A young company wants to lend field ecologists a small outdoor rover that finds its way by GPS and has an arm for picking up samples. Its users survey grassland and gravel banks alone, far from mains power. They need live pictures from the ground, a visit to each stored point, and a leaf or pebble brought up to the camera. The first ten units must reach users this season, so nothing may wait for long-lead tooling. Worn parts must be replaceable on a bench with ordinary tools. It is a low- to middle-priced product.

The rover travels in a car and works in dry weather, with an occasional shower. People will lean on it and knock it. Anyone nearby must be able to stop wheels and arm with one action.

The maker has a general prototype shop for metal, plastics and electronics, with local firms for casting, moulding, machining and finishing.

| Need | Target |
|---|---|
| Volume | 10 a year |
| Mass, ready to drive | 8 kg at most |
| Size, arm in carrying pose | 750 long, 700 wide, 750 mm high at most |
| Ground clearance | 40 mm at least |
| Camera height, to see over grass | 350 mm at least |
| Speed on the level | 0.6 m/s at least |
| Slope | 15° |
| Running time | 1.5 h at 30 W average |
| Charge regained in a sunny day outdoors | half |
| Sample, picked from the ground ahead of the wheels | 0.1 kg, up to 40 mm across |
| Obstacle sensing | 40° to each side |
| Arrival at a stored point | within 5 m |
| Hand leaning on the top | 100 N |
| Knock on the highest point | 30 N |

---

**Tall legs, wide track**

The camera height decides the layout. A flat chassis at axle height would need a camera mast, and its electronics would drag through wet grass. I put the body on two inverted V's of 20 x 10 x 1 mm stainless tube, 301 mm along the centre line and 46° from level. The floor then lies 331 mm up and the lens 431 mm. Pivoted suspension would keep all wheels down, but it adds bearings and joints to each of ten machines. I weld the frame rigid and accept that a wheel may lift on rough ground.

Steered wheels would need pivots and actuators, so the rover turns by skidding. At 8 kg each wheel carries 19.6 N. With friction of 0.8 and a 424 mm wheelbase, each wheel resists a turn with 15.7 N x 0.212 m = 3.3 N m. A 570 mm track needs 3.3 / 0.285 x 0.065 = 0.76 N m from each wheel. A 400 mm track would need 1.08 N m, more than the 1 N m rating of a common 37 mm gearmotor. I take the wide track, with 130 mm foam-filled wheels. At 100 rpm they give 0.68 m/s. A 15° slope asks 8 x 9.81 x sin 15° / 4 x 0.065 = 0.33 N m.

The gearmotor's shaft sits 7 mm off its middle. I turn it downwards, which lifts the motor by that much. Each motor hangs on a bent bracket of 4 mm aluminium, bolted to a 4 mm stainless foot. The wheel's middle overhangs the gearbox face by 41 mm, or 0.8 N m at 8 kg. That is hard on a plain output bush. An outboard bearing would cure it with another housing per wheel; I treat the gearmotors as wearing parts instead. How long their bushes last has to be tested.

A hand on a rear corner of the top puts about 80 N on one wheel, 100 N with the rover's weight:

- Bracket at its outer screw row, 119 mm from the wheel's middle: 11.9 N m on 33 x 4 mm net, 135 MPa against a yield of about 190.
- Foot plate at its inner screw row, if it takes all the bending there: 14.2 N m on 32 x 4 mm net, 166 MPa against about 205.
- On rough ground two wheels may carry nearly everything, 90 + 39 = 129 N on one: 174 MPa in the bracket and 215 MPa in the foot plate, which must become 5 mm thick.

**Bringing the jaws down**

The arm stands on a cross bar between the front legs, square to them. With only a swivel and an elbow, the elbow's axis would stay 225 mm above the ground and the jaws reach 157 mm beyond it, so they would never touch. The top of the stand therefore becomes a rocker, a shoulder 151 mm up that tilts 75° forward. The jaws then meet the ground up to about 120 mm ahead of the front tyres.

The sample asks 0.1 x 9.81 x 0.255 = 0.25 N m of the shoulder with the arm stretched level. I estimate another 0.41 N m for 0.36 kg of moving arm. The total of 0.66 N m lies just above the servo's continuous rating of 0.65 N m, with a peak of 2. Shoulder and swivel get strong servos with ball-bearing outputs. The elbow needs about 0.28 N m of its 0.33. At shoulder and elbow, one side runs on the servo's horn and the other on a flanged 3 x 8 x 4 mm bearing. The swivel relies on the servo's own bearings. Common servos have no seals, and these four and the sonar's sit out in the showers, so I buy all five in a splash-proof make.

Brackets are folded aluminium, 2 mm, or 3 mm where the elbow servo's ears need threads. The gripper is laser-cut from acetal sheet. Two gear segments of module 2, each with 11 teeth on a 28 mm pitch circle, drive the jaws, and parallel links hold them square. They open to 50 mm. Acrylic would save about 6 g, but it is brittle under a knock. Neither needs finishing.

**Power that a stalled wheel can't take down**

On a single pack, a stalled motor could pull the computer's supply down. I use two 11.1 V, 2.6 Ah packs, one for drive and one for everything else, each with its own fuse and switch pole. Together they hold 57.7 Wh. They lie in a printed nylon cradle under the floor, where the user reaches them without opening the body.

Spare packs alone would tie users to a charger, so a 10 W solar panel sits on the roof. Five good hours at 70 % give 35 Wh.

The five servos are allowed 2 x 2.5 + 3 x 2 = 11 A, within their 12 A converter. A stop button on the rear wall breaks the coils of three relays, in series with a watchdog. The servos lose their supply and the motors are shorted. That brakes the wheels but won't hold them on a slope. I buy the computer, bridges, converters and charger as modules, and have boards made only for control, fuses and relays.

**A folded body**

At ten a year a mould for the body makes no sense, and large prints are slow. The body is laser-cut, folded and powder-coated aluminium, with a 1.5 mm floor and 1 mm walls and roof. The screws that join the sheets run into clinch nuts, so no one has to hold a nut inside to close the body. Four M4 screws at 120 x 204 mm tie the floor to a welded saddle. Vents open downwards, out of the rain.

The camera's lens passes through a taped acrylic pane. Beside it a servo pans the sonar 45° each way. The GPS puck and its compass stand on a 6 mm rod of 7075 aluminium, 73 mm above the solar panel. A reflective arrow marks the driving direction on the left wall only.

Motor wires leave through lined notches in the side walls and follow the legs under ties. A tie inside each wall takes any pull. The four arm servos' leads hang in loops at the joints and part at one 12-pole plug on the leg, so the arm can be unplugged without opening the body.

**Building and mending it**

The frame is welded in a jig, then the wheel drives go on. The floor follows with its boards, then the nose, rear and side walls. The arm is built outward from the stand. The roof closes the body with the solar panel on it, held by four screws, and its lead has a plug so that it lifts off. The packs go in last. A gearmotor comes away with its bracket by four screws, but its wires are soldered to the tags, so the bench needs an iron.

**Against the brief**

- Volume: met; nothing needs a mould of its own. Ten units this season: not shown; delivery times for the brakes and the sonar have to be asked. Price: not costed; that has to be done before release.
- Mass: to be weighed. The budget is 6.4 kg; my estimate by pieces is nearer 7.25 kg, which leaves 0.75 kg for the four brakes, the hoods and all other additions.
- Size: met, about 670 x 630 x 641 mm.
- Clearance: met, 49 mm under the motors' cable ties.
- Camera height: met, 431 mm. The live picture's range has to be tested.
- Speed: not met on nearly empty packs. The motors reach 0.68 m/s at 12 V; at the packs' 11.1 V that becomes about 0.63 m/s, and less as they empty. Below 10.6 V they miss 0.6 m/s, so a faster gearmotor has to be chosen, and the torques and currents below worked out again for it.
- Slope: met for driving straight up, 0.33 N m a wheel against 1 N m rated. Turning there adds up to about 1.1 N m, above the rating and below the 2.5 N m peak. It draws about 2.4 A, which can trip a motor's fuse, so turning on the slope is to be tested.
- Long turns: to be tested. 0.76 N m draws about 0.76 / 2.5 x 5.5 = 1.7 A plus idle current, close to each motor's 2 A fuse. Both kinds of turn need a larger fuse that still trips at the 5.5 A stall.
- Running time: to be tested. 45 Wh is needed of 57.7, but the packs can't share, so the busier one decides. The brakes draw current whenever the rover drives, and that has to fit within the 30 W.
- Solar charge: to be tested; 35 of 57.7 Wh on paper.
- Sample: size and ground reach met. Lifting 0.1 kg at full stretch asks slightly more than the shoulder's continuous rating, so the controller must draw the arm in to hold it, which is to be tested. So is showing the sample to the camera: the jaws stay below the lens's height, and it depends on the lens's field of view.
- Obstacle sensing: met in travel, 45° each way. From 406 mm up it may miss low stones, so the new sonar's tilt has to be worked out.
- Arrival within 5 m: to be tested; the wheels have no encoders to help the GPS.
- 100 N lean: not met on rough ground until the foot plates are 5 mm thick; then to be tested, with the sections above as the guide; welds and roof share the load.
- 30 N knock: to be tested. At the puck's top the rod sees 30 x 172 N mm on 21.2 mm³, 243 MPa, just under half its yield, but the printed foot and thin wall need a trial. With the wheels held, a steady 30 N there also tips the rover: 30 x 0.641 = 19.2 N m against 8 x 9.81 x 0.212 = 16.6 N m. The mast needs a sprung foot that folds first. The hand isn't meant to take such a knock, yet people will knock it: its parts are acetal for that reason, and must be tried as well.
- One-action stop: met for cutting the power of wheels and arm. Not met for holding the wheels: the rover can creep on a slope. Each gearmotor must get a spring-applied brake that closes when the stop cuts the power and holds at least 0.66 N m at the wheel, twice the slope's even share, because on rough ground two wheels may carry nearly all the weight; its mass and current have to be worked out. A raised arm may sink, which is to be tested; if it does, shoulder and elbow need springs to carry it.
- Showers: not met. The boards in the body are under cover and the servos are splash-proof, but the sonar's board is bare and its barrels are open, and the vented motors have no seals. The sonar must be replaced by a sealed one with its board in the body, and the motors' vents and brakes hooded. The new sonar's holder, leads and nearest range have to be worked out, and the hoods' shape once the brakes are chosen. Then the rover has to be tested in a shower, and how warm the motors run under their hoods too.
- Bench repair: met, with the soldering iron and a crimping tool for a new servo's plug contacts.

The model that follows still lacks the brakes, the sealed sonar, the motors' hoods, the faster gearmotors, their larger fuses, the thicker foot plates and the sprung mast foot. I won't release it without all seven.

design.py (build123d, millimetres) builds the pieces and their assembly, and ends with product, the parts list, where each made piece names the folder of its shop programs. Its other words: bodies: what moves as one, the first standing still; joins: how the copies of a body hold; joints: a tree, each at 0 in the pose drawn; holds_by: the pair that keeps a setting, or hand, or load; loops: pins that close a linkage; couples: gears, screws, belts and cables; rolls: how it runs on the floor; cables: drawn only; order: each copy with the way it comes from, and how far; show: about six seconds of the product at work; along: threaded on before the wire is fixed; yearly: how many are made in a year; spec: the ratings, loads, sizes and flows of such a product; drives: what moves each axis; tools: tool points with their payload. Part 1 of 4:

FILE: design.py
"""GPS-navigated exploration rover with a sampling arm. It drives toward -x; its left side is -y."""

import math

from build123d import *


def sin(degrees):
    return math.sin(math.radians(degrees))


def cos(degrees):
    return math.cos(math.radians(degrees))


def tan(degrees):
    return math.tan(math.radians(degrees))


def grid(dx, dy, x=0, y=0):
    """The corners of a rectangle dx by dy round (x, y)."""
    return [(x + i * dx / 2, y + j * dy / 2) for i in (-1, 1) for j in (-1, 1)]


LEFT, RIGHT = FRONT, REAR = -1, 1
CORNERS = [(FRONT, LEFT), (REAR, LEFT), (FRONT, RIGHT), (REAR, RIGHT)]
UP = (Align.CENTER, Align.CENTER, Align.MIN)
DOWN = (Align.CENTER, Align.CENTER, Align.MAX)

# Holes
CLEAR_M3, CLEAR_M4 = 3.4, 4.5
CLINCH_HOLE, CLINCH_HOLE_M4 = 4.2, 7.1  # self-clinching nuts and standoffs: M2.5 and M3, and M4
SNUG_M3 = 3.1  # where a screw locates its piece
SINK_M4 = 9  # ISO 10642 head

# Wheels
WHEELBASE, TRACK = 424, 570
TYRE_D, TYRE_W, TYRE_LUGS, TREAD_H = 130, 60, 20, 3
TYRE_WALL = 2.5
RIM_D, RIM_W, RIM_SEAT_D, RIM_SPOKES = 66, 50, 62, 6
RIM_WEB = 4
HUB_AF, HUB_L, HUB_D, HUB_HEX_L = 12, 30, 11.8, 9  # the 12 mm hexagon of model car wheels
HUB_BORE, HUB_BORE_L, HUB_PILOT, HUB_PILOT_L = 6, 15, 5.8, 16  # reamed H7 for the D shaft
HUB_THREAD_L, HUB_SET_D, HUB_SET_ZS, HUB_EDGE, HUB_LEAD = 9, 3, (5, 11), 0.5, 1.5
AXLE_Z = TYRE_D / 2

# Gearmotors, 37 mm: M3 on a 31 circle, 6 mm D shaft
GEARBOX_D, GEARBOX_L, CAN_D, CAN_L = 37, 24, 36, 57
SHAFT_D, SHAFT_L, SHAFT_FLAT, SHAFT_OFFSET = 6, 21, 5.5, 7
BOSS_D, BOSS_H, MOTOR_PCD, MOTOR_TAG_X = 12, 6, 31, 13
MOTOR_HOLES = grid(MOTOR_PCD * cos(30), MOTOR_PCD * sin(30))
OTHER_MOTOR_HOLES = [(y, x) for x, y in MOTOR_HOLES]  # for the makes whose shaft lies between two threads
MOTOR_Y, MOTOR_Z = 244, AXLE_Z + SHAFT_OFFSET
MOTOR_SCREW_L, MOTOR_WASHERS_T = 8, 1  # the screws may enter the gearbox by 3 at most

# Leg frame
LEG_W, LEG_T, TUBE_WALL, TUBE_R = 20, 10, 1, 1.5
LEG_ANGLE, LEG_Y, APEX_Z, FOOT_Z = 46, 123, 329, 98
KNEE_Z = APEX_Z - LEG_W / 2 / cos(LEG_ANGLE)  # where the legs' centre lines meet
LEG_L = (KNEE_Z - FOOT_Z) / sin(LEG_ANGLE)
INNER_Y = LEG_Y - LEG_T / 2
PLATE_T = 4
SADDLE_W, SADDLE_WAIST, SADDLE_TONGUE, SADDLE_DROP = 132, 12, 30, 26
SADDLE_HOLES = grid(120, 204)  # beside the side walls' screws, so that the walls carry the body's overhang
FRONT_BAR_W, FRONT_BAR_T, FRONT_BAR_AT, FRONT_BAR_LIFT = 25, 3, 252, 5  # along the leg, and above its centre line
REAR_TUBE, REAR_TUBE_AT, REAR_TUBE_LIFT = 10, 238, 3.5
FOOT_W, FOOT_Y = 40, (113, 174)
FOOT_HOLES = grid(26, 23, y=154.5)
BRACKET_W, BRACKET_T, BRACKET_R, BRACKET_Y = 42, 4, 4, 134
TIE_W, TIE_T, MOTOR_TIE_Y, WIRE_D = 3.6, 1, 196, 3
HARNESS_Y, HARNESS_TIE_Z = LEG_Y + LEG_T / 2 + 2.7, 312  # the motor wires over the apex
LEG_TIES = {(FRONT, LEFT): (47, 143, 235), (REAR, LEFT): (60, 109, 228), (FRONT, RIGHT): (50, 102), (REAR, RIGHT): (60, 121, 228)}
ARM_PLUG_AT, ARM_PLUG_LIFT, ARM_PLUG_SIZE, ARM_PLUG_BOOT = 185, 8.5, (27, 9, 19), 14  # on the right front leg
SOUNDER_Y, SOUNDER_D, SOUNDER_HOLES = -102, 36, (16, 28)

# Body; heights from the top of its floor
FLOOR_Z, FLOOR_T, FLOOR_LIP, FLOOR_END_X = 331, 1.5, 7, 160
NOSE_X, TAIL_X, BODY_Y, ROOF_H, RIDGE_X, ROOF_SLOPE = -156, 166, 123, 189, -20, 20
WALL_T, ROOF_LAP, ROOF_PEAK_X, ROOF_GAP = 1, 13.5, -162, 2.2
ROOF_PLAY = 0.5  # a side, for the bends' scatter and the powder coat
CORNER_FLANGE, WALL_FOOT, REAR_FOOT = 22, 16, 24
NOSE_SCREWS_AT, TAIL_SCREWS_AT = [(-143.5, 37), (-143.5, 124)], [(155, 79), (155, 172)]
ROOF_SCREW_X, ROOF_SCREW_H, ROOF_SCREW_Y = -5, 181.5, 60
SIDE_FOOT_XS, SIDE_FOOT_Y = (-120, -60, 60), 113
END_FOOT_YS, NOSE_FOOT_X, REAR_FOOT_X = (-75, 75), -146, 149
NOTCH_X, REAR_NOTCH_X, NOTCH_W = 10, 111, 16
NOTCHES = {LEFT: [(NOTCH_X, 28), (REAR_NOTCH_X, 17)], RIGHT: [(NOTCH_X, 28)]}  # place and height
LINER_WALL, LINER_PLAY, LINER_FLANGE, LINER_LEG = 1, 0.25, 3, 5.5
WALL_TIE_AT, WALL_TIE_PITCH, TIE_HOLE = (15, 52), 18, 5
GRIP_AT, GRIP_PITCH, SLEEVED_D = (108.5, -104), 10, 6.5  # holds the sleeved cable inside the rear notch
MAIN_SWITCH_AT, SOLAR_SWITCH_AT, ANTENNA_AT = (71, 65), (-110, 151), (-110, 35)
STOP_AT, STOP_D, STOP_HEAD, STOP_RISE, STOP_TRAVEL = (30, 130), 16, 30, 27, 4  # the stop button on the rear wall
STOP_COLLAR, STOP_DEPTH, STOP_NUT_Z, STOP_TAGS = 20, 28, -2, grid(8.8, 13.3)
ARROW_AT, ARROW_L, ARROW_W, ARROW_T = (-3, 110), 121, 52, 0.3
PANE_W, PANE_H, PANE_T, PANE_Z = 240, 68, 2, 55
WINDOW, TAPE_T = (-100, 100, PANE_Z + 12, PANE_Z + PANE_H - 10), 0.8  # behind the pane, for camera and Wi-Fi
CAMERA_AT = (-70, 100)
BIG_GROMMET, SMALL_GROMMET = (14, 10, 2), (8, 5, 1.8)  # hole, bore and flange
BATTERY_WAY, ARM_WAY, NOSE_WAY = (-36, -18), (-100, 96), (-142, 18)
STOP_TIE_Z = 5  # on the battery leads, just inside their grommet
SONAR_WAY, GPS_WAY, PANEL_WAY = (62, 47), (-66, 114), (68, 0)
VENT_L, VENT_W, VENT_PITCH, VENTS_AT = 30, 3, 7, [(8, -68), (8, 68), (112, 64), (112, 12)]  # in the floor, out of the rain
TRANSMITTER_AT, TRANSMITTER_SIZE, TRANSMITTER_PITCH = (128, -92), (25, 36, 19.5), 16

# Solar panel
PANEL_L, PANEL_W, PANEL_H, PANEL_X, PANEL_FLANGE = 200, 446, 25, 68, 16
RAIL_W, RAIL_T, RAIL_Y, RAIL_PITCH = 18, 4, 100, 120
PANEL_HOLES = grid(PANEL_L - PANEL_FLANGE, 2 * RAIL_Y)
RAIL_HOLES = grid(RAIL_PITCH, 2 * RAIL_Y, x=PANEL_X)

# Mast
MAST_X, MAST_OFF, MAST_D, MAST_H, MAST_L = -92, 8, 6, 58, 230
MAST_FOOT_H, MAST_FOOT_W, MAST_EAR, MAST_EAR_HOLES = 80, 12, (32, 4, 14), [(-11, 73), (11, 73)]
MAST_SCREW_Z = 8  # the cross screw keeps the compass's heading, and lies where the mast doesn't bend
MAST_PLAY, ADAPTER_H, ADAPTER_SOCKET = 0.3, 13, 10
PUCK_L, PUCK_W, PUCK_H, PUCK_BASE, PUCK_X = 56, 44, 19, 3, 2

# Batteries
CRADLE_X, CRADLE_L, CRADLE_W, CRADLE_H, CRADLE_WALL = -101, 57, 115, 66, 3
CRADLE_RIM, CRADLE_BAR, CRADLE_HOLES = 12, 10, grid(42, 107)
PACK_SIZE, FOAM_H, FOAM_SQUEEZE = (23.5, 105, 40), 20, 5.5  # the straps squeeze the foam on to the packs
PACK_PAD_L, PACK_PAD_T = 44, 3
FINGER_WINDOW = (38, 44)  # the packs are pushed up through it
STRAP_W, STRAP_T, STRAP_Y = 20, 1.5, 38

# Boards on the floor: middle, size and holes
STANDOFF_L, PCB_T, PCB_R, TERMINAL_H, SOCKET_H = 8, 1.6, 3, 10, 6
PI_AT, PI_SIZE, PI_HOLES = (-88, -62), (85, 56), grid(58, 49, x=-10)  # Raspberry Pi pattern
CONTROLLER_AT, CONTROLLER_SIZE, CONTROLLER_HOLES = (-84, 49), (96, 68), grid(88, 60)
SERVO_BOARD_AT, SERVO_BOARD_SIZE, SERVO_BOARD_HOLES = (-90, -9), (72, 38), grid(64, 30)
POWER_BOARD_AT, POWER_BOARD_SIZE, POWER_BOARD_HOLES = (29, 0), (100, 66), grid(92, 58)
DRIVER_AT, DRIVER_SIZE, DRIVER_HOLES = (8, 68), (50, 50), grid(40, 40)  # IBT-2 pattern
DRIVER_SINK, DRIVER_LIFT = (50, 32, 23), 25  # its heat sink hangs underneath
MOTOR_BOARD_AT, MOTOR_BOARD_SIZE, MOTOR_BOARD_HOLES = (59, 66), (44, 50), grid(36, 42)
SERVO_SUPPLY_AT, SERVO_SUPPLY_SIZE, SERVO_SUPPLY_HOLES = (112, 64), (60, 48), grid(52, 40)
LOGIC_SUPPLY_AT, LOGIC_SUPPLY_SIZE, LOGIC_SUPPLY_HOLES = (112, 12), (56, 30), [(-24, -11), (24, 11)]
CHARGER_AT, CHARGER_SIZE, CHARGER_HOLES = (112, -38), (56, 34), [(-24, -13), (24, 13)]
CONTROLLER_PLUGS = {"stop": (-27, 27), "power": (-8, 27), "relays": (17, 27), "sounder": (33, 27), "sonar": (-32, -27),
                    "left driver": (-15, -27), "right driver": (5, -27), "servos": (27, -27), "video": (-39, 0), "usb": (44, 0)}
SERVO_PLUGS = {"gripper": (-18, 11), "pan": (-10, 11), "elbow": (-2, 11), "swivel": (6, 11), "shoulder": (14, 11), "signals": (-10, -13),
               "power": (30, 0)}
POWER_PLUGS = {"drive pack": (-43, -13), "system pack": (-43, 13), "charger": (-44, 0), "switch": (-9, 0), "left driver": (-8, -27),
               "right driver": (-8, -19), "controller": (28, 27), "logic": (28, 17), "servos": (42, -3), "coils": (13.25, -10),
               "right coil": (12, -18.5), "left coil": (12, -27)}
MOTOR_PLUGS = {"driver": (0, -20.3), "coil": (0, 20.8), FRONT: (-14, 5), REAR: (14, 5)}

# Standard servo; heights from the underside of its ears
SERVO_L, SERVO_W, SERVO_AXIS, SERVO_TOP, SERVO_BOTTOM = 40.4, 20, 10.1, 10, 26.7
EAR_L, EAR_T, SPLINE_D, SPLINE_TOP = 54.5, 2.5, 5.9, 15.4
EAR_HOLES = grid(49.5, 10, x=SERVO_AXIS - SERVO_L / 2)
SERVO_LEAD = (SERVO_AXIS + 1.5, 0, 4 - SERVO_BOTTOM)
COLLAR_D, COLLAR_H, EAR_HOLE = 13, 1.6, 4.4
HORN_D, HORN_T, HORN_TOP, HORN_PCD, HORN_GRIP = 20, 2.5, 17.1, 14, 3.5
HORN_HOLES = [(HORN_PCD / 2 * cos(a), HORN_PCD / 2 * sin(a)) for a in (0, 180, 90, 270)]
HORN_SCREW_WAY = 6.5

# Sonar
PAN_Y, PAN_H, PAN_POSE, PAD_T = 67, 41, 14, 8
PAN_X = NOSE_X - PAD_T - SERVO_W / 2
PAN_TIES, PAN_TIE_YS = (-3.5, -10), (SERVO_AXIS - SERVO_L - TIE_T / 2, SERVO_AXIS + TIE_T / 2)
SONAR_L, SONAR_H, SONAR_Z, BARREL_D, BARREL_PITCH = 45, 20, 17, 16, 26
HOLDER_X, HOLDER_T, HOLDER_WALL, SONAR_HOLES = 9, 5, 4, [(-20.5, 8), (20.5, -8)]

# Arm
ARM_T, SERVO_BRACKET_T, ARM_AT = 2, 3, 246
STAND_H, STAND_TOP, STAND_BASE, STAND_Y, STAND_FOOT_L, STAND_FOOT_Y = 46, 46, 66, 35, 104, 58
STAND_HOLES = grid(15, 100)  # about the cross bar
PIVOT_L, BEARING_D, BEARING_W, BEARING_LIP, BEARING_SEAT = 8, 8, 4, 0.9, 8.03  # F693 flanged bearing, bonded in
# The stand's top is a rocker that tilts between the sides and brings the jaws to the ground; its servo lies behind the right side
SHOULDER_H, SHOULDER_POST_L, ROCKER_PIVOT_L, ROCKER_R, SHOULDER_SEAT = 14, 10, 3, 11, COLLAR_D + 0.2
SHOULDER_EAR_Y = STAND_Y + SHOULDER_POST_L + EAR_T
ROCKER_YS = {LEFT: ROCKER_PIVOT_L + BEARING_W - BEARING_LIP - STAND_Y - 2 * ARM_T, RIGHT: SHOULDER_EAR_Y - HORN_TOP}  # outer faces
ROCKER_HOLES, KEY_WAY = [at for at in HORN_HOLES if at[1] < 1], 4.5  # the swivel servo covers the horn's fourth thread
SWIVEL_Y = sum(ROCKER_YS.values()) / 2 + SERVO_L / 2 - SERVO_AXIS
SWIVEL_HOLES, SWIVEL_SHIFT = [(y, SWIVEL_Y + x) for x, y in EAR_HOLES], 0.75  # the servo goes in shifted, so that its lead passes
UPPER_ARM_L, ELBOW_POSE, U_W, U_INSIDE = 57, 85, 26, 56
EAR_Y = U_INSIDE / 2 - HORN_TOP
BACK_Y, BRACKET_FLOOR, BRACKET_TOP = -18.9, -13, 10  # inner faces of the forearm bracket
BRACKET_TABS, BRACKET_BACK = [(-19.5, -10.5), (30.7, 39.5)], (-8, 39.5)
WRIST_X, WRIST_W, WRIST_TOP, WRIST_HOLES = 47, 24, BRACKET_TOP, [(-6, -4), (6, -4)]

# Gripper; x from the elbow, z from the forearm's axis
PALM_Z, PALM_T, PALM_HOLES = 1, 3, [(58, -6), (58, 6)]
GEAR_X, GEAR_MODULE, GEAR_TEETH, GEAR_BACKLASH = 83, 2, 14, 0.4
GEAR_Y = GEAR_MODULE * GEAR_TEETH / 2
LINK_L, LINK_W, LINK_T, LINK_OFFSET = 31, 10, 6, (21, -8.5)
JAW_SHUT, JAW_OPEN, JAW_POSE = 10, 80, 14  # the arms' angle from straight ahead
JAW_SQUEEZE, JAW_TOE_IN = 3, 0.3  # the servo runs on past shut to take up the play, and the tips meet first
JAW_Y = GEAR_Y + LINK_L * sin(JAW_SHUT)
FINGER_L, FINGER_T = 44, 3
GRIP_SPACER, SPACER_D, SPIGOT_D, SPIGOT_L = 9.5, 6, EAR_HOLE - 0.1, 2  # the spigots locate the servo, and with it the gears' mesh
POST_D, POST_THREAD, PIVOT_HOLE, PIVOT_FLOAT = 8, 3, 5, 0.6  # reamed H7
PIN_D, PIN_L, PIN_EDGE = PIVOT_HOLE - 0.05, LINK_T + 0.4, 0.3
SLEEVE_BORE, SLEEVE_L = 3.2, LINK_T + 2 * FINGER_T + PIVOT_FLOAT  # the lock nuts tighten on these through washers, not on the acetal
GRIP_EAR_Z = PALM_Z - GRIP_SPACER - EAR_T
LINK_Z = GRIP_EAR_Z + HORN_TOP
POST_H = LINK_Z - (PIN_L - LINK_T) / 2 - PALM_Z - PALM_T
POST_HOLES = [(GEAR_X, -GEAR_Y), *[(GEAR_X + LINK_OFFSET[0], s * (GEAR_Y + LINK_OFFSET[1])) for s in (1, -1)]]
GRIP_EAR_HOLES = [(GEAR_X - y, GEAR_Y + x) for x, y in EAR_HOLES]

# Standard parts: head diameter or width across flats, and height; for washers bore, outside diameter and thickness
PAN_HEADS = {2.2: (4.2, 1.8), 2.5: (5, 2.1), 3: (5.6, 2.4)}
BUTTON_HEADS = {3: (5.7, 1.65), 4: (7.6, 2.2)}
SUNK_HEADS = {4: (8.96, 2.48)}
NUTS = {3: (5.5, 2.4), 4: (7, 3.2)}
WASHERS = {3: (3.2, 7, 0.5), 4: (4.3, 9, 0.8)}


# ---------------------------------------------------------------- shared features

def at_x(x):
    """A sketch plane in (y, z) that faces +x."""
    return Plane.YZ.offset(x)


def at_y(y):
    """A sketch plane in (x, z) that faces -y."""
    return Plane.XZ.offset(-y)


def at_z(z):
    return Plane.XY.offset(z)


def holes(points, d):
    """Round holes in the open sketch."""
    with Locations(*points):
        Circle(d / 2, mode=Mode.SUBTRACT)


def span(x0, x1, y0, y1, radius=0, mode=Mode.ADD):
    """A rectangle between two corners in the open sketch."""
    with Locations(((x0 + x1) / 2, (y0 + y1) / 2)):
        if radius:
            RectangleRounded(abs(x1 - x0), abs(y1 - y0), radius, mode=mode)
        else:
            Rectangle(abs(x1 - x0), abs(y1 - y0), mode=mode)


def outline(*points, mode=Mode.ADD):
    """A polygon in the open sketch; a third number rounds that corner."""
    if sum(a[0] * b[1] - b[0] * a[1] for a, b in zip(points, points[1:] + points[:1])) < 0:
        points = points[::-1]
    face = Face(Wire.make_polygon([p[:2] for p in points]))
    for x, y, radius in (p for p in points if len(p) == 3):
        face = face.fillet_2d(radius, [face.vertices().sort_by_distance((x, y, 0))[0]])
    add(face, mode=mode)


def bend(start, end, out, up, t, radius=None, angle=90):
    """A bend in the open part. It leaves the sheet's edge start-end along out, and turns toward up, the side on which that edge lies."""
    start, end, out, up = Vector(start), Vector(end), Vector(out), Vector(up)
    edge = Face(Wire.make_polygon([start, end, end - up * t, start - up * t]))
    add(Solid.revolve(edge, angle, Axis(start + up * (radius or t), out.cross(up))))


def block(x, y, z, length, width, height, mode=Mode.ADD):
    """A box that stands on (x, y, z) in the open part."""
    with Locations((x, y, z)):
        Box(length, width, height, align=UP, mode=mode)


def post(x, y, z, d, height, mode=Mode.ADD):
    """A cylinder that stands on (x, y, z) in the open part."""
    with Locations((x, y, z)):
        Cylinder(d / 2, height, align=UP, mode=mode)


def wall_top(x):
    """The height of the walls under the roof."""
    return ROOF_H - ROOF_GAP - max(0, RIDGE_X - x) * tan(ROOF_SLOPE)


# ---------------------------------------------------------------- leg frame, TIG-welded

def make_leg():
    reach = LEG_W
    with BuildPart() as leg:
        with BuildSketch(at_x(-reach)):
            RectangleRounded(LEG_T, LEG_W, TUBE_R)
            RectangleRounded(LEG_T - 2 * TUBE_WALL, LEG_W - 2 * TUBE_WALL, TUBE_R - TUBE_WALL, mode=Mode.SUBTRACT)
        extrude(amount=LEG_L + 2 * reach)
        split(bisect_by=Plane((0, 0, 0), z_dir=(cos(LEG_ANGLE), 0, sin(LEG_ANGLE))))  # upright mitre at the apex
        split(bisect_by=Plane((LEG_L, 0, 0), z_dir=(-sin(LEG_ANGLE), 0, cos(LEG_ANGLE))))  # level cut at the foot
    return leg.part


def make_saddle():
    """Joins the two apexes and carries the floor."""
    flat, half = INNER_Y - 2 * PLATE_T, SADDLE_TONGUE / 2
    ear = [(SADDLE_WAIST / 2, flat - 22, 10), (SADDLE_W / 2, flat - 13, 4), (SADDLE_W / 2, flat - 3, 4), (half + 2, flat - 3), (half, flat - 1),
           (half, flat)]
    end = [*ear, *[(-x, y, *radius) for x, y, *radius in ear[::-1]]]
    with BuildPart() as saddle:
        with BuildSketch():
            outline(*end, *[(-x, -y, *radius) for x, y, *radius in end])
            holes(SADDLE_HOLES, 4)
        extrude(amount=-PLATE_T)
        for side in (LEFT, RIGHT):
            bend((-half, side * flat, -PLATE_T), (half, side * flat, -PLATE_T), (0, side, 0), (0, 0, -1), PLATE_T)
            with BuildSketch(at_y(side * INNER_Y)):
                outline((-half, -2 * PLATE_T), (half, -2 * PLATE_T), (half, -SADDLE_DROP, 2), (-half, -SADDLE_DROP, 2))
            extrude(amount=side * PLATE_T)
    return saddle.part


def make_front_cross_bar():
    with BuildPart() as bar:
        with BuildSketch():
            Rectangle(FRONT_BAR_W, 2 * INNER_Y)
            holes(STAND_HOLES, 3)
        extrude(amount=-FRONT_BAR_T)
    return bar.part


def make_rear_cross_tube():
    with BuildPart() as tube:
        with BuildSketch(Plane.XZ):
            RectangleRounded(REAR_TUBE, REAR_TUBE, TUBE_R)
            RectangleRounded(REAR_TUBE - 2 * TUBE_WALL, REAR_TUBE - 2 * TUBE_WALL, TUBE_R - TUBE_WALL, mode=Mode.SUBTRACT)
        extrude(amount=INNER_Y, both=True)
        with Locations(*[(0, SOUNDER_Y + y) for y in SOUNDER_HOLES]):
            Hole(CLEAR_M3 / 2)
    return tube.part


def make_foot_plate():
    with BuildPart() as foot:
        with BuildSketch():
            span(-FOOT_W / 2, FOOT_W / 2, *FOOT_Y, radius=3)
            holes(FOOT_HOLES, 4)
            holes([(0, LEG_Y)], 4.5)  # vents and drains the leg
        extrude(amount=-PLATE_T)
    return foot.part


# ---------------------------------------------------------------- wheel drives

def make_motor_bracket():
    half, flat, middle = BRACKET_W / 2, MOTOR_Y - BRACKET_R, MOTOR_Z - FOOT_Z
    with BuildPart() as bracket:
        with BuildSketch():
            outline((-half, BRACKET_Y, 3), (half, BRACKET_Y, 3), (half, flat), (-half, flat))
            holes(FOOT_HOLES, CLEAR_M4)
        extrude(amount=BRACKET_T)
        bend((-half, flat, 0), (half, flat, 0), (0, 1, 0), (0, 0, -1), BRACKET_T, BRACKET_R)
        with BuildSketch(at_y(MOTOR_Y)):
            span(-half, half, -BRACKET_R, middle)
            with Locations((0, middle)):
                Circle(half)
            holes([(x, middle + z) for x, z in MOTOR_HOLES + OTHER_MOTOR_HOLES], CLEAR_M3)
            holes([(0, middle - SHAFT_OFFSET)], BOSS_D + 0.5)
        extrude(amount=-BRACKET_T)
    return bracket.part


def make_gearmotor():
    back = -GEARBOX_L - CAN_L
    with BuildPart() as motor:
        post(0, -SHAFT_OFFSET, back, CAN_D, CAN_L)
        fillet(motor.edges().group_by(Axis.Z)[0], 1.5)
        post(0, -SHAFT_OFFSET, -GEARBOX_L, GEARBOX_D, GEARBOX_L)
        with BuildSketch(at_z(back + 12)):  # the end of the flux ring
            with Locations((0, -SHAFT_OFFSET)):
                Circle(CAN_D / 2 + 1)
                Circle(CAN_D / 2 - 0.7, mode=Mode.SUBTRACT)
        extrude(amount=3, mode=Mode.SUBTRACT)
        post(0, -SHAFT_OFFSET, back - 3, 13, 3)  # rear bearing
        post(0, -SHAFT_OFFSET, back - 3, 7, 1, Mode.SUBTRACT)
        post(0, -SHAFT_OFFSET, back - 4, 3.2, 2)
        with BuildSketch(at_z(back)):  # vents
            with Locations((0, -SHAFT_OFFSET)):
                for angle in (45, 90, 135, 225, 270, 315):
                    with PolarLocations(12, 1, angle):
                        Circle(2 if angle % 90 else 1.3)
        extrude(amount=4, mode=Mode.SUBTRACT)
        for x in (-MOTOR_TAG_X, MOTOR_TAG_X):
            block(x, -SHAFT_OFFSET, back - 5, 0.6, 4, 5)  # solder tags
        post(0, 0, 0, BOSS_D, BOSS_H)
        post(0, 0, -BOSS_H, SHAFT_D + 0.06, 2 * BOSS_H, Mode.SUBTRACT)
        for x, y in MOTOR_HOLES:
            post(x, y - SHAFT_OFFSET, -4, 3, 4, Mode.SUBTRACT)
    return motor.part


def make_gearmotor_shaft():
    with BuildPart() as shaft:
        post(0, 0, 0.1 - BOSS_H, SHAFT_D - 0.02, SHAFT_L + BOSS_H - 0.1)
        chamfer(shaft.edges().group_by(Axis.Z)[-1], 0.5)
        block(0, SHAFT_FLAT, SHAFT_L - 12, SHAFT_D, SHAFT_D, 12, Mode.SUBTRACT)
    return shaft.part


def make_wheel_hub():
    """Couples the D shaft to the rim."""
    with BuildPart() as hub:
        with BuildSketch():
            RegularPolygon(HUB_AF / 2, 6, major_radius=False)
        extrude(amount=HUB_L)
        with BuildSketch(Plane.XZ):  # the round body, and the lead-in of the hexagon
            r, neck = HUB_D / 2, HUB_L - HUB_HEX_L
            outline((0, 0), (r - HUB_EDGE, 0), (r, HUB_EDGE), (r, neck), (r + HUB_LEAD, neck + HUB_LEAD), (r + HUB_LEAD, HUB_L - HUB_LEAD),
                    (r, HUB_L), (0, HUB_L))
        revolve(axis=Axis.Z, mode=Mode.INTERSECT)
        with BuildSketch(Plane.XZ):  # the shaft's bore
            bore, pilot = HUB_BORE / 2, HUB_PILOT / 2
            outline((0, 0), (bore + HUB_EDGE, 0), (bore, HUB_EDGE), (bore, HUB_BORE_L), (pilot, HUB_BORE_L), (pilot, HUB_PILOT_L),
                    (0, HUB_PILOT_L + pilot / tan(59)))
        revolve(axis=Axis.Z, mode=Mode.SUBTRACT)
        post(0, 0, HUB_BORE_L, 3.3, HUB_L - HUB_BORE_L, Mode.SUBTRACT)
        post(0, 0, HUB_L - HUB_THREAD_L, 4, HUB_THREAD_L, Mode.SUBTRACT)
        with BuildSketch(at_y(0)):
            with Locations(*[(0, z) for z in HUB_SET_ZS]):
                Circle(HUB_SET_D / 2)
        extrude(amount=-HUB_D, mode=Mode.SUBTRACT)
    return hub.part


def make_rim():
    seat, lip, half = RIM_SEAT_D / 2, RIM_D / 2, RIM_W / 2
    with BuildPart() as rim:
        with BuildSketch(Plane.XZ):
            outline((seat - 2, -half), (lip, -half), (lip, 2 - half), (seat, 2 - half), (seat, half - 2), (lip, half - 2), (lip, half, 0.8),
                    (seat - 1, half), (seat - 1.5, half - 2), (seat - 4, half - 2.5), (seat - 5, half - 7), (seat - 2, half - 12))
        revolve(axis=Axis.Z)
        for k in range(RIM_SPOKES):  # dished spokes
            with BuildSketch(Plane.XZ.rotated((0, 0, 360 / RIM_SPOKES * k))):
                outline((8, -3), (seat - 2.5, half - 13), (seat - 2.5, half - 4), (seat - 7, half - 5), (8, 5))
            extrude(amount=2.6, both=True)
        post(0, 0, -RIM_WEB - 6, 22, RIM_WEB + 12)
        post(0, 0, 0, 10.5, 10, Mode.SUBTRACT)
        with BuildSketch(at_z(2)):  # moulded bolt heads
            with PolarLocations(8.2, RIM_SPOKES, 30):
                Circle(1.2)
        extrude(amount=1)
        with BuildSketch(at_z(-RIM_WEB)):
            RegularPolygon(HUB_AF / 2 + 0.08, 6, major_radius=False)
        extrude(amount=-6, mode=Mode.SUBTRACT)
        Hole(4.2 / 2)
    return rim.part


def tyre_section(inset, bead_half):
    """The balloon section of the carcass, or of what lies so far inside it."""
    crown, half, seat = TYRE_D / 2 - TREAD_H - inset, TYRE_W / 2 - 1 - inset, RIM_SEAT_D / 2
    side = [(seat, bead_half), (RIM_D / 2, bead_half), (seat + 10, half, 10), (crown - 3, half, 13 - inset), (crown, 10, 40)]
    with BuildSketch(Plane.XZ) as section:
        outline(*side, *[(r, -z, *radius) for r, z, *radius in side[::-1]])
    return section.sketch


def make_tyre():
    crown, pitch = TYRE_D / 2, 360 / TYRE_LUGS
    rows = [(crown + 1, 6, 0, 0, ((-7, -4.5), (-2, -7), (4, -5), (7.5, 0), (4, 4.5), (-4, 3))),  # radius, across, lean, stagger and outline of a lug
            (crown - 0.8, 16.5, 10, 0.5, ((-7, -3), (0, -4.5), (6.5, -2), (6.5, 3.5), (-1, 2.5), (-6, 4))),
            (crown - 6, 27, 48, 0, ((-6, -3.5), (0, -4.5), (6, -3), (5, 4.5), (-5, 4.5)))]
    with BuildPart() as lugs:  # one pitch of the tread
        for radius, across, lean, stagger, corners in rows:
            for way, turn in ((1, 0), (-1, 0.5)):
                top = Plane((radius, 0, way * across), x_dir=(0, 1, 0), z_dir=(cos(lean), 0, way * sin(lean)))
                with BuildSketch(Plane(Rot(0, 0, (turn + stagger + 0.1) * pitch) * top.location)):
                    outline(*[(y, way * z) for y, z in corners])
                extrude(amount=-7)
        Cylinder(crown, 2 * TYRE_W, mode=Mode.INTERSECT, rotation=(0, 0, 180))
    with BuildPart() as tyre:
        revolve(tyre_section(0, RIM_W / 2 - 2), Axis.Z)
        with PolarLocations(0, TYRE_LUGS):
            add(lugs.part)
        revolve(tyre_section(TYRE_WALL, RIM_W / 2 - 6), Axis.Z, mode=Mode.SUBTRACT)
    return tyre.part


def make_tyre_foam():
    """Fills the tyre."""
    with BuildPart() as foam:
        revolve(tyre_section(TYRE_WALL + 0.3, RIM_W / 2 - 6.3), Axis.Z)
    return foam.part


# ---------------------------------------------------------------- body

FLOOR_SCREWS_AT = [*[(x, y) for x in (NOSE_FOOT_X, REAR_FOOT_X) for y in END_FOOT_YS],
                   *[(x, side * SIDE_FOOT_Y) for side in (LEFT, RIGHT) for x in SIDE_FOOT_XS]]
CRADLE_SCREWS_AT = [(CRADLE_X + x, y) for x, y in CRADLE_HOLES]
TRANSMITTER_SCREWS_AT = [(TRANSMITTER_AT[0], TRANSMITTER_AT[1] + k * TRANSMITTER_PITCH / 2) for k in (-1, 1)]
PI_POSTS_AT = [(PI_AT[0] + x, PI_AT[1] + y) for x, y in PI_HOLES]
DRIVER_POSTS_AT = [(DRIVER_AT[0] + x, side * DRIVER_AT[1] + y) for side in (LEFT, RIGHT) for x, y in DRIVER_HOLES]
BOARD_POSTS_AT = [(at[0] + x, at[1] + y) for at, pattern in (
    (CONTROLLER_AT, CONTROLLER_HOLES), (SERVO_BOARD_AT, SERVO_BOARD_HOLES), (POWER_BOARD_AT, POWER_BOARD_HOLES),
    *[((MOTOR_BOARD_AT[0], side * MOTOR_BOARD_AT[1]), MOTOR_BOARD_HOLES) for side in (LEFT, RIGHT)],
    (SERVO_SUPPLY_AT, SERVO_SUPPLY_HOLES), (LOGIC_SUPPLY_AT, LOGIC_SUPPLY_HOLES), (CHARGER_AT, CHARGER_HOLES)) for x, y in pattern]


def make_floor():
    t = FLOOR_T
    x0, x1, y1 = NOSE_X + 2 * t, FLOOR_END_X - 2 * t, BODY_Y - 2 * t
    with BuildPart() as floor:
        with BuildSketch():
            span(x0, x1, -y1, y1)
            holes(FLOOR_SCREWS_AT + CRADLE_SCREWS_AT + TRANSMITTER_SCREWS_AT, CLEAR_M3)
            holes(SADDLE_HOLES, CLEAR_M4)
            holes(PI_POSTS_AT + BOARD_POSTS_AT + DRIVER_POSTS_AT, CLINCH_HOLE)
            holes([BATTERY_WAY, ARM_WAY, NOSE_WAY], BIG_GROMMET[0])
            holes([(GRIP_AT[0] + k * GRIP_PITCH / 2, GRIP_AT[1]) for k in (-1, 1)], TIE_HOLE)
            with Locations(*VENTS_AT):
                with GridLocations(0, VENT_PITCH, 1, 4):
                    SlotOverall(VENT_L, VENT_W, mode=Mode.SUBTRACT)
        extrude(amount=-t)
        for side in (LEFT, RIGHT):
            for a, b in ((x0 + 1, -9), (9, x1 - 1)):  # the lip parts at the legs
                bend((a, side * y1, -t), (b, side * y1, -t), (0, side, 0), (0, 0, -1), t)
                with BuildSketch(at_y(side * BODY_Y)):
                    span(a, b, -2 * t, -FLOOR_LIP)
                extrude(amount=side * t)
        for end, x in ((FRONT, x0), (REAR, x1)):
            bend((x, 1 - y1, -t), (x, y1 - 1, -t), (end, 0, 0), (0, 0, -1), t)
            with BuildSketch(at_x(x + end * t)):
                span(1 - y1, y1 - 1, -2 * t, -FLOOR_LIP)
            extrude(amount=end * t)
    return floor.part


def side_wall(side):
    t = WALL_T
    ends = [NOSE_X, *[x + k * NOTCH_W / 2 for x, _ in NOTCHES[side] for k in (-1, 1)], TAIL_X]
    with BuildPart() as wall:
        with BuildSketch(at_y(side * BODY_Y)):
            outline((NOSE_X, 2 * t), (TAIL_X, 2 * t), (TAIL_X, wall_top(TAIL_X)), (RIDGE_X, wall_top(RIDGE_X)), (NOSE_X, wall_top(NOSE_X)))
            for x, height in NOTCHES[side]:
                with Locations((x, 0)):
                    SlotOverall(2 * height, NOTCH_W, rotation=90, mode=Mode.SUBTRACT)
            holes([(WALL_TIE_AT[0] + k * WALL_TIE_PITCH / 2, WALL_TIE_AT[1]) for k in (-1, 1)], TIE_HOLE)
            holes(NOSE_SCREWS_AT + TAIL_SCREWS_AT, CLEAR_M3)
            holes([(ROOF_SCREW_X, ROOF_SCREW_H)], CLINCH_HOLE)
            if side == LEFT:
                holes([MAIN_SWITCH_AT], 12.2)
                holes([ANTENNA_AT], 6.5)  # SMA bulkhead socket
            else:
                holes([(MAST_X + x, MAST_H + z) for x, z in [*MAST_EAR_HOLES, (0, MAST_SCREW_Z)]], CLEAR_M3)
                holes([GPS_WAY], SMALL_GROMMET[0])
        extrude(amount=side * t)
        for a, b in zip(ends[::2], ends[1::2]):  # feet, mitred at the corners
            bend((a, side * (BODY_Y - t), 2 * t), (b, side * (BODY_Y - t), 2 * t), (0, 0, -1), (0, -side, 0), t)
            with BuildSketch():
                edge, root = side * (BODY_Y - WALL_FOOT), side * (BODY_Y - 2 * t)
                outline((a, root), (b, root), (min(b, TAIL_X - WALL_FOOT), edge, 2), (max(a, NOSE_X + WALL_FOOT), edge, 2))
                holes([(x, side * SIDE_FOOT_Y) for x in SIDE_FOOT_XS if a < x < b], CLINCH_HOLE)
            extrude(amount=t)
    return wall.part


def make_left_wall():
    return side_wall(LEFT)


def make_right_wall():
    return side_wall(RIGHT)


def make_notch_liner():
    """Keeps the wires off the edge of a notch; its flange is bonded to the wall's inside, which lies on z = 0."""
    collar = NOTCH_W / 2 - LINER_PLAY
    with BuildPart() as liner:
        for radius, height in ((NOTCH_W / 2 + LINER_FLANGE, -1.2), (collar, WALL_T + 0.4)):
            with BuildSketch():
                for r, mode in ((radius, Mode.ADD), (collar - LINER_WALL, Mode.SUBTRACT)):
                    SlotCenterPoint((0, -NOTCH_W), (0, 0), 2 * r, mode=mode)
                span(-NOTCH_W, NOTCH_W, -LINER_LEG, NOTCH_W, mode=Mode.INTERSECT)
            extrude(amount=height)
    return liner.part


def end_flanges(end, x, screws, foot_depth, foot_x, gap=()):
    """The corner flanges and foot of the nose or rear wall, in the open part; the foot is cut round a grommet at gap."""
    t, y1, top = WALL_T, BODY_Y - 3 * WALL_T, wall_top(x) - 1
    root, edge, toe = x - end * 2 * t, x - end * CORNER_FLANGE, x - end * foot_depth
    for side in (LEFT, RIGHT):
        bend((x - end * t, side * y1, 3 * t), (x - end * t, side * y1, top), (0, side, 0), (-end, 0, 0), t)
        with BuildSketch(at_y(side * (BODY_Y - t))) as flange:
            outline((root, 3 * t), (edge, 3 * t, 2), (edge, top, 2), (root, top))
            holes(screws, CLINCH_HOLE)
        extrude(flange.sketch, amount=side * t)
    bend((x - end * t, 1 - y1, 2 * t), (x - end * t, y1 - 1, 2 * t), (0, 0, -1), (-end, 0, 0), t)
    with BuildSketch() as foot:
        outline((root, 1 - y1), (toe, foot_depth - y1, 2), (toe, y1 - foot_depth, 2), (root, y1 - 1))
        holes([(foot_x, y) for y in END_FOOT_YS], CLINCH_HOLE)
        if gap:
            holes([gap], BIG_GROMMET[0] + 5)
    extrude(foot.sketch, amount=t)


def make_nose_wall():
    y1 = BODY_Y - 3 * WALL_T
    with BuildPart() as wall:
        with BuildSketch(at_x(NOSE_X)):
            span(-y1, y1, 2 * WALL_T, wall_top(NOSE_X))
            span(*WINDOW, radius=5, mode=Mode.SUBTRACT)
            with Locations(*[(PAN_Y + y, PAN_H + z) for y in PAN_TIE_YS for z in PAN_TIES]):
                Rectangle(2, TIE_W + 1, mode=Mode.SUBTRACT)
            holes([SONAR_WAY], SMALL_GROMMET[0])
        extrude(amount=WALL_T)
        end_flanges(FRONT, NOSE_X, NOSE_SCREWS_AT, WALL_FOOT, NOSE_FOOT_X, NOSE_WAY)
    return wall.part


def make_rear_wall():
    y1 = BODY_Y - 3 * WALL_T
    with BuildPart() as wall:
        with BuildSketch(at_x(TAIL_X)):
            span(-y1, y1, 2 * WALL_T, wall_top(TAIL_X))
            holes([(side * ROOF_SCREW_Y, ROOF_SCREW_H) for side in (LEFT, RIGHT)], CLINCH_HOLE)
            holes([SOLAR_SWITCH_AT], 6.2)
            holes([STOP_AT], STOP_D + 0.2)
        extrude(amount=-WALL_T)
        end_flanges(REAR, TAIL_X, TAIL_SCREWS_AT, REAR_FOOT, REAR_FOOT_X)
    return wall.part


def make_roof():
    t, lap, x1 = WALL_T, BODY_Y + ROOF_PLAY, TAIL_X - WALL_T
    y1 = lap - t
    setback = 2 * t * tan(ROOF_SLOPE / 2)
    x0, under = RIDGE_X + setback, ROOF_H - t
    slope = Plane((RIDGE_X, 0, ROOF_H), x_dir=(cos(ROOF_SLOPE), 0, sin(ROOF_SLOPE)), z_dir=(-sin(ROOF_SLOPE), 0, cos(ROOF_SLOPE)))
    peak = (ROOF_PEAK_X - RIDGE_X) / cos(ROOF_SLOPE) + 2 * t
    with BuildPart() as bonnet:  # the sloping part, drawn level
        with BuildSketch():
            span(peak, -setback, -y1, y1)
        extrude(amount=-t)
        bend((peak, 1 - y1, -t), (peak, y1 - 1, -t), (-1, 0, 0), (0, 0, -1), t)
        with BuildSketch(at_x(peak - t)):
            span(1 - y1, y1 - 1, -2 * t, -ROOF_LAP)
        extrude(amount=-t)
        for side in (LEFT, RIGHT):
            bend((peak + 1, side * y1, -t), (-2, side * y1, -t), (0, side, 0), (0, 0, -1), t)
            with BuildSketch(at_y(side * lap)):
                outline((peak + 1, -2 * t), (-2, -2 * t), (-5, -ROOF_LAP, 1), (peak + 1, -ROOF_LAP, 1))
            extrude(amount=-side * t)
    with BuildPart() as roof:
        with BuildSketch(at_z(ROOF_H)):
            span(x0, x1, -y1, y1)
            holes(RAIL_HOLES, CLEAR_M4)
            holes([PANEL_WAY], SMALL_GROMMET[0])
        extrude(amount=-t)
        bend((x0, -y1, under), (x0, y1, under), (-1, 0, 0), (0, 0, -1), t, angle=ROOF_SLOPE)
        add(slope * bonnet.part)
        bend((x1, 1 - y1, under), (x1, y1 - 1, under), (1, 0, 0), (0, 0, -1), t)
        with BuildSketch(at_x(TAIL_X)):
            span(1 - y1, y1 - 1, under - t, ROOF_H - ROOF_LAP)
            holes([(side * ROOF_SCREW_Y, ROOF_SCREW_H) for side in (LEFT, RIGHT)], CLEAR_M3)
        extrude(amount=t)
        for side in (LEFT, RIGHT):
            bend((RIDGE_X + 2, side * y1, under), (x1 - 1, side * y1, under), (0, side, 0), (0, 0, -1), t)
            with BuildSketch(at_y(side * lap)):
                outline((RIDGE_X + 2, under - t), (x1 - 1, under - t), (x1 - 1, ROOF_H - ROOF_LAP, 1), (RIDGE_X + 6, ROOF_H - ROOF_LAP, 1))
                holes([(ROOF_SCREW_X, ROOF_SCREW_H)], CLEAR_M3)
            extrude(amount=-side * t)
    return roof.part


def make_nose_panel():
    with BuildPart() as pane:
        with BuildSketch():
            span(-PANE_W / 2, PANE_W / 2, PANE_Z, PANE_Z + PANE_H, radius=1)
            holes([CAMERA_AT], 12.2)  # M12 lens
        extrude(amount=-PANE_T)
    return pane.part


def make_nose_tape():
    """Double-sided foam tape that holds and seals the pane."""
    with BuildPart() as tape:
        with BuildSketch():
            span(1 - PANE_W / 2, PANE_W / 2 - 1, PANE_Z + 1, PANE_Z + PANE_H - 1, radius=1)
            span(*WINDOW, radius=5, mode=Mode.SUBTRACT)
        extrude(amount=-TAPE_T)
    return tape.part


def make_arrow_reflector():
    half = ARROW_W / 2
    with BuildPart() as arrow:
        with BuildSketch():
            outline((0, -5), (37, -half), (ARROW_L, -half), (ARROW_L - 33, 0), (ARROW_L, half), (37, half), (0, 5))
        extrude(amount=ARROW_T)
    return arrow.part


# ---------------------------------------------------------------- solar panel and mast

def make_panel_rail():
    """Spaces the panel off the roof."""
    with BuildPart() as rail:
        with BuildSketch():
            RectangleRounded(PANEL_L - 1, RAIL_W, 3)
            holes([(k * RAIL_PITCH / 2, 0) for k in (-1, 1)], 4)
        extrude(amount=RAIL_T)
        with Locations(*[Location((x, 0, 0), (180, 0, 0)) for x, y in PANEL_HOLES if y > 0]):
            CounterSinkHole(CLEAR_M4 / 2, SINK_M4 / 2, counter_sink_angle=90)
    return rail.part


def make_solar_panel_frame():
    with BuildPart() as frame:
        block(0, 0, 0, PANEL_L, PANEL_W, PANEL_H)
        block(0, 0, 0, PANEL_L - 2 * PANEL_FLANGE, PANEL_W - 2 * PANEL_FLANGE, 2, Mode.SUBTRACT)
        block(0, 0, 1.5, PANEL_L - 3, PANEL_W - 3, PANEL_H - 9, Mode.SUBTRACT)
        block(0, 0, 2, PANEL_L - 14, PANEL_W - 14, PANEL_H, Mode.SUBTRACT)
        block(0, 0, PANEL_H - 6, PANEL_L - 3, PANEL_W - 3, 4.8, Mode.SUBTRACT)  # the groove that holds the glass
        for x, y in PANEL_HOLES:
            post(x, y, 0, CLEAR_M4, 2, Mode.SUBTRACT)
    return frame.part


def make_solar_panel_laminate():
    with BuildPart() as laminate:
        block(0, 0, PANEL_H - 5.2, PANEL_L - 6, PANEL_W - 6, 3.2)
        with BuildSketch(at_z(PANEL_H - 2)):  # the gaps between 36 cells
            with GridLocations(60, 0, 2, 1):
                Rectangle(2, PANEL_W - 20)
            with GridLocations(0, 35.5, 1, 11):
                Rectangle(PANEL_L - 20, 2)
        extrude(amount=-0.3, mode=Mode.SUBTRACT)
    return laminate.part


def make_solar_panel_seal():
    """Beds the glass in the frame's groove."""
    with BuildPart() as seal:
        block(0, 0, PANEL_H - 6, PANEL_L - 3, PANEL_W - 3, 4.8)
        block(0, 0, PANEL_H - 6, PANEL_L - 14, PANEL_W - 14, 4.8, Mode.SUBTRACT)
        block(0, 0, PANEL_H - 5, PANEL_L - 6, PANEL_W - 6, 2.8, Mode.SUBTRACT)
    return seal.part


def make_solar_panel_box():
    with BuildPart() as box:
        with BuildSketch(at_z(PANEL_H - 5.2)):
            with Locations((0, 60)):
                RectangleRounded(55, 45, 3)
        extrude(amount=-12)
    return box.part


def make_mast():
    with BuildPart() as mast:
        post(0, 0, 0, MAST_D, MAST_L)
        with BuildSketch(Plane.XZ):
            with Locations((0, MAST_SCREW_Z)):
                Circle(1.5)
        extrude(amount=MAST_D, both=True, mode=Mode.SUBTRACT)
    return mast.part


def make_mast_foot():
    """A long socket that takes the mast's bending and stands it clear of the roof's edge."""
    half, (_, ear_t, ear_h) = MAST_FOOT_W / 2, MAST_EAR
    with BuildPart() as foot:
        with BuildSketch():
            span(-half, half, -MAST_OFF, 0)
            Circle(half)
            holes([(0, MAST_PLAY / 2)], MAST_D + MAST_PLAY)
        extrude(amount=MAST_FOOT_H)
        block(0, ear_t / 2 - MAST_OFF, MAST_FOOT_H - ear_h, *MAST_EAR)
        with BuildSketch(Plane.XZ):
            with Locations(*MAST_EAR_HOLES, (0, MAST_SCREW_Z)):
                Circle(CLEAR_M3 / 2)
        extrude(amount=MAST_OFF, mode=Mode.SUBTRACT)
    return foot.part

def make_gps_adapter():
    with BuildPart() as adapter:
        with BuildSketch(Plane.XZ):
            bore = (MAST_D + MAST_PLAY) / 2
            outline((bore + 0.4, 0), (5, 0), (8.5, ADAPTER_H - 4), (9, ADAPTER_H), (0, ADAPTER_H), (0, ADAPTER_SOCKET), (bore, ADAPTER_SOCKET),
                    (bore, 0.4))
        revolve(axis=Axis.Z)
    return adapter.part


def make_gps_puck():
    with BuildPart() as puck:
        for z, shorter, narrower in ((PUCK_BASE, 3, 3), (PUCK_BASE + 3, 0, 0), (PUCK_H - 7, 4, 2), (PUCK_H - 2.5, 13, 7), (PUCK_H, 28, 18)):
            with BuildSketch(at_z(z)):
                RectangleRounded(PUCK_L - shorter, PUCK_W - narrower, 9)
        loft()
        with BuildSketch():
            RectangleRounded(PUCK_L - 16, PUCK_W - 12, 5)
        extrude(amount=PUCK_BASE)
    return puck.part


# ---------------------------------------------------------------- batteries

def make_battery_cradle():
    t, half, top = CRADLE_WALL, CRADLE_W / 2, CRADLE_H
    with BuildPart() as cradle:
        with BuildSketch():
            RectangleRounded(CRADLE_L, CRADLE_W, 1.5)
        extrude(amount=top)
        block(0, 0, t, CRADLE_L - 2 * t, CRADLE_W - 2 * t, top - CRADLE_BAR - t, Mode.SUBTRACT)
        block(0, 0, t, CRADLE_L - 2 * t, 2 * STRAP_Y + STRAP_W + 1, top, Mode.SUBTRACT)
        block(0, 0, CRADLE_RIM, CRADLE_L - 2 * t, CRADLE_W, top - CRADLE_BAR - CRADLE_RIM, Mode.SUBTRACT)  # the packs go in from the side
        with BuildSketch(Plane.YZ):
            span(-18, 18, CRADLE_RIM + 1, top - 14, radius=2)
            for y in (-STRAP_Y, STRAP_Y):
                span(y - (STRAP_W + 1) / 2, y + (STRAP_W + 1) / 2, top - CRADLE_BAR, top)
        extrude(amount=CRADLE_L, both=True, mode=Mode.SUBTRACT)
        with BuildSketch():
            RectangleRounded(*FINGER_WINDOW, 6)
        extrude(amount=t, mode=Mode.SUBTRACT)
        for x, y in CRADLE_HOLES:
            post(x, y, top - 6, 4, 6, Mode.SUBTRACT)  # heat-set inserts
    return cradle.part


def make_battery_pack():
    with BuildPart() as pack:
        block(0, 0, 0, *PACK_SIZE)
        fillet(pack.edges().filter_by(Axis.Y), 3)
    return pack.part


def make_battery_foam():
    with BuildPart() as foam:
        with BuildSketch():
            RectangleRounded(CRADLE_L - 2 * CRADLE_WALL, 2 * STRAP_Y + STRAP_W + 1, 3)
        extrude(amount=FOAM_H)
    return foam.part


def make_battery_pad():
    """Lines the cradle's rim; squeezed by a third, it takes up the packs' scatter and swelling."""
    with BuildPart() as pad:
        with BuildSketch():
            Rectangle(PACK_PAD_L, CRADLE_RIM - CRADLE_WALL - 1)
        extrude(amount=PACK_PAD_T)
    return pad.part


def make_battery_strap():
    with BuildPart() as strap:
        with BuildSketch(Plane.XZ) as inside:
            span(-CRADLE_L / 2, CRADLE_L / 2, 0, CRADLE_WALL + PACK_SIZE[2] + FOAM_H - FOAM_SQUEEZE)
            bundle = inside.face()
            offset(amount=STRAP_T)
            add(bundle, mode=Mode.SUBTRACT)
        extrude(amount=STRAP_W / 2, both=True)
    return strap.part


def plug(length, width, height):
    """A mated pair of plugs along x."""
    with BuildPart() as pair:
        Box(length, width, height)
        chamfer(pair.edges().filter_by(Axis.X).group_by(Axis.Z)[-1], width / 4)
        with BuildSketch(Plane.YZ):
            Rectangle(width + 1, height + 1)
            Rectangle(width / 2, height - 1.5, mode=Mode.SUBTRACT)
        extrude(amount=0.2, both=True, mode=Mode.SUBTRACT)
    return pair.part


def make_arm_plug():
    """All four servo leads part here, so that the arm comes off; the boot points up the leg, -x."""
    length, _, height = ARM_PLUG_SIZE
    with BuildPart() as pair:
        add(plug(*ARM_PLUG_SIZE))
        block(-7, 0, height / 2, 9, 4, 2)  # latch
        with BuildSketch(at_x(-length / 2)):
            SlotOverall(12, 7, rotation=90)
        extrude(amount=-ARM_PLUG_BOOT)
    return pair.part


# ---------------------------------------------------------------- bought electronics

def module_board(size, mounts, hole=3.2):
    """The bare board of a module, in the open part."""
    with BuildSketch() as board:
        RectangleRounded(*size, PCB_R)
        holes(mounts, hole)
    extrude(board.sketch, amount=PCB_T)


def terminals(*points):
    """Screw terminals on a module, in the open part."""
    for x, y in points:
        block(x, y, PCB_T, 7, 7, TERMINAL_H)
        post(x, y, PCB_T + TERMINAL_H - 1, 4, 1, Mode.SUBTRACT)


DRIVER_TERMINALS = {"B+": (-10.5, 20), "B-": (-3.5, 20), "M+": (3.5, 20), "M-": (10.5, 20)}
SUPPLY_TERMINALS = {"in+": (-23, -3.5), "in-": (-23, 3.5), "out+": (23, -3.5), "out-": (23, 3.5)}


def make_computer():
    with BuildPart() as pi:
        module_board(PI_SIZE, PI_HOLES, 2.7)
        block(34, 18, PCB_T, 21, 16, 13.5)  # Ethernet
        for y in (-1, -19):
            block(36, y, PCB_T, 17, 13.5, 15.5)  # USB
            for z in (2, 9.5):
                block(42.5, y, PCB_T + z, 4, 12, 4.5, Mode.SUBTRACT)
        block(-10, 24.5, PCB_T, 51, 5, 8.5)  # 40-pin header
        block(-31, -25, PCB_T, 9, 7, 3.2)  # USB-C supply
        block(4, -16.5, PCB_T, 3, 21, 5.5)  # camera socket
        block(-13, 4, PCB_T, 15, 15, 3)
        for y in range(-2, 11, 3):
            block(-13, y, PCB_T + 3, 15, 1, 6)  # heat sink
    return pi.part


def make_motor_driver():
    length, width, depth = DRIVER_SINK
    with BuildPart() as driver:
        module_board(DRIVER_SIZE, DRIVER_HOLES)
        terminals(*DRIVER_TERMINALS.values())
        for x in (-7, 7):
            block(x, 0, PCB_T, 10, 15, 4.4)  # half bridges
        block(0, -20, PCB_T, 12, 6, 7)  # signal header
        post(19.5, 6, PCB_T, 10, 18)
        block(0, 0, -4, length, width, 4)
        for y in range(-15, 16, 5):
            block(0, y, -depth, length, 1.5, depth - 4)  # fins
    return driver.part


def converter(size, mounts, coil, fins):
    with BuildPart() as unit:
        module_board(size, mounts)
        terminals(*SUPPLY_TERMINALS.values())
        post(0, 0, PCB_T, coil, 9)
        post(0, 0, PCB_T + 2, coil / 2.5, 7, Mode.SUBTRACT)
        for x in (-14, 14):
            post(x, 0, PCB_T, 8, 13)
        for y in fins:
            block(0, y, PCB_T, 22, 6, 3)
            for x in range(-10, 11, 4):
                block(x, y, PCB_T + 3, 1.5, 6, 15)
    return unit.part


def make_servo_converter():
    return converter(SERVO_SUPPLY_SIZE, SERVO_SUPPLY_HOLES, 18, (-18, 18))


def make_logic_converter():
    return converter(LOGIC_SUPPLY_SIZE, LOGIC_SUPPLY_HOLES, 14, (11,))


def make_solar_charger():
    return converter(CHARGER_SIZE, CHARGER_HOLES, 12, ())


def make_power_board():
    with BuildPart() as board:
        module_board(POWER_BOARD_SIZE, POWER_BOARD_HOLES)
        x, y = POWER_PLUGS["switch"]
        with Locations((x - 8, y - 3), (x + 8, y - 3)):  # the pegs of the main switch's socket
            Hole(1.5)
    return board.part


def make_motor_board():
    with BuildPart() as board:
        module_board(MOTOR_BOARD_SIZE, MOTOR_BOARD_HOLES)
    return board.part


def make_controller_board():
    with BuildPart() as board:
        module_board(CONTROLLER_SIZE, CONTROLLER_HOLES)
    return board.part


def make_servo_board():
    with BuildPart() as board:
        module_board(SERVO_BOARD_SIZE, SERVO_BOARD_HOLES)
    return board.part


def make_video_transmitter():
    length, width, height = TRANSMITTER_SIZE
    with BuildPart() as unit:
        with BuildSketch():
            RectangleRounded(length, width, 2)
        extrude(amount=-height)
        for k in (-1, 1):
            post(0, k * TRANSMITTER_PITCH / 2, -6, 3, 6, Mode.SUBTRACT)
    return unit.part


def make_sounder():
    with BuildPart() as sounder:
        with BuildSketch(Plane.XZ):
            with Locations((0, SOUNDER_D / 2)):
                Circle(SOUNDER_D / 2)
        extrude(amount=8, both=True)
        fillet(sounder.edges().filter_by(GeomType.CIRCLE), 2)
        with BuildSketch():
            span(-REAR_TUBE / 2, REAR_TUBE / 2, -6, SOUNDER_HOLES[1] + 6, radius=2)
            holes([(0, y) for y in SOUNDER_HOLES], CLEAR_M3)
        extrude(amount=3)
        with Locations(Location((0, 0, SOUNDER_D / 2), (0, -28, 0))):
            post(0, 0, SOUNDER_D / 2 - 3, 10, 4, Mode.SUBTRACT)
    return sounder.part


def make_sounder_lamp():
    with BuildPart() as lamp:
        post(0, 0, SOUNDER_D / 2 - 3, 10, 5)
        fillet(lamp.edges().group_by(Axis.Z)[-1], 1.9)
    return lamp.part


def make_camera():
    """Board and lens mount; the front of the mount lies on z = 0."""
    with BuildPart() as camera:
        block(0, 0, -10, 17, 17, 10)
        block(0, 0, -10 - PCB_T, 32, 32, PCB_T)
        block(0, -11, -14 - PCB_T, 10, 5, 4)
        post(0, 0, -8, 12, 8, Mode.SUBTRACT)
    return camera.part


def make_camera_lens():
    with BuildPart() as lens:
        post(0, 0, -PANE_T - 6, 12, PANE_T + 6)  # M12 x 0.5
        post(0, 0, 0, 17, 3.5)  # the lock ring, which clamps the pane once the focus is set, drawn as one with the lens
        post(0, 0, 3.5, 14, 11)
        chamfer(lens.edges().group_by(Axis.Z)[-1], 0.8)
        post(0, 0, 13.5, 9, 1, Mode.SUBTRACT)
    return lens.part


def make_radio():
    with BuildPart() as radio:
        block(0, 0, -48, 26, 11, 48)
        fillet(radio.edges().filter_by(Axis.Z), 2)
        post(0, 0, 0, 6.35, 10)  # SMA socket, 1/4-36
    return radio.part


def make_antenna():
    """A hinged whip, folded up; it screws on along -z."""
    with BuildPart() as whip:
        post(0, 0, 0, 14, 9)
        fillet(whip.edges().group_by(Axis.Z)[-1], 2)
        post(0, 0, 9, 10, 10)
        with BuildSketch(Plane.XY.offset(21)):
            outline((0, -7), (5, -7, 1), (5, 22), (4.3, 23), (3.9, 85, 2), (0, 85))
        revolve(axis=Axis((0, 0, 21), (0, 1, 0)))
        post(0, 0, 0, 6.35, 7.5, Mode.SUBTRACT)
    return whip.part


def panel_nut(d, flats, height):
    with BuildPart() as nut:
        with BuildSketch():
            RegularPolygon(flats / 2, 6, major_radius=False)
            Circle(d / 2, mode=Mode.SUBTRACT)
        extrude(amount=height)
    return nut.part


MAIN_SWITCH, SOLAR_SWITCH = (12, 11, (29, 19, 20), 15), (6, 10, (13, 8, 10), 8)  # bush, its length, case, lever
SWITCH_THROW, MAIN_POLES = 11, (-5, 5)


def switch_body(d, bush, case, lever, poles=(0,)):
    with BuildPart() as body:
        block(0, 0, -case[2], *case)
        post(0, 0, 0, d, bush)
        post(0, 0, bush - 0.75 * d, 0.72 * d + 0.1, d, Mode.SUBTRACT)
        for x in (-case[0] / 3, case[0] / 3):
            for y in poles:
                block(x, y, -case[2] - d / 2, 0.8, d / 2, d / 2)
    return body.part
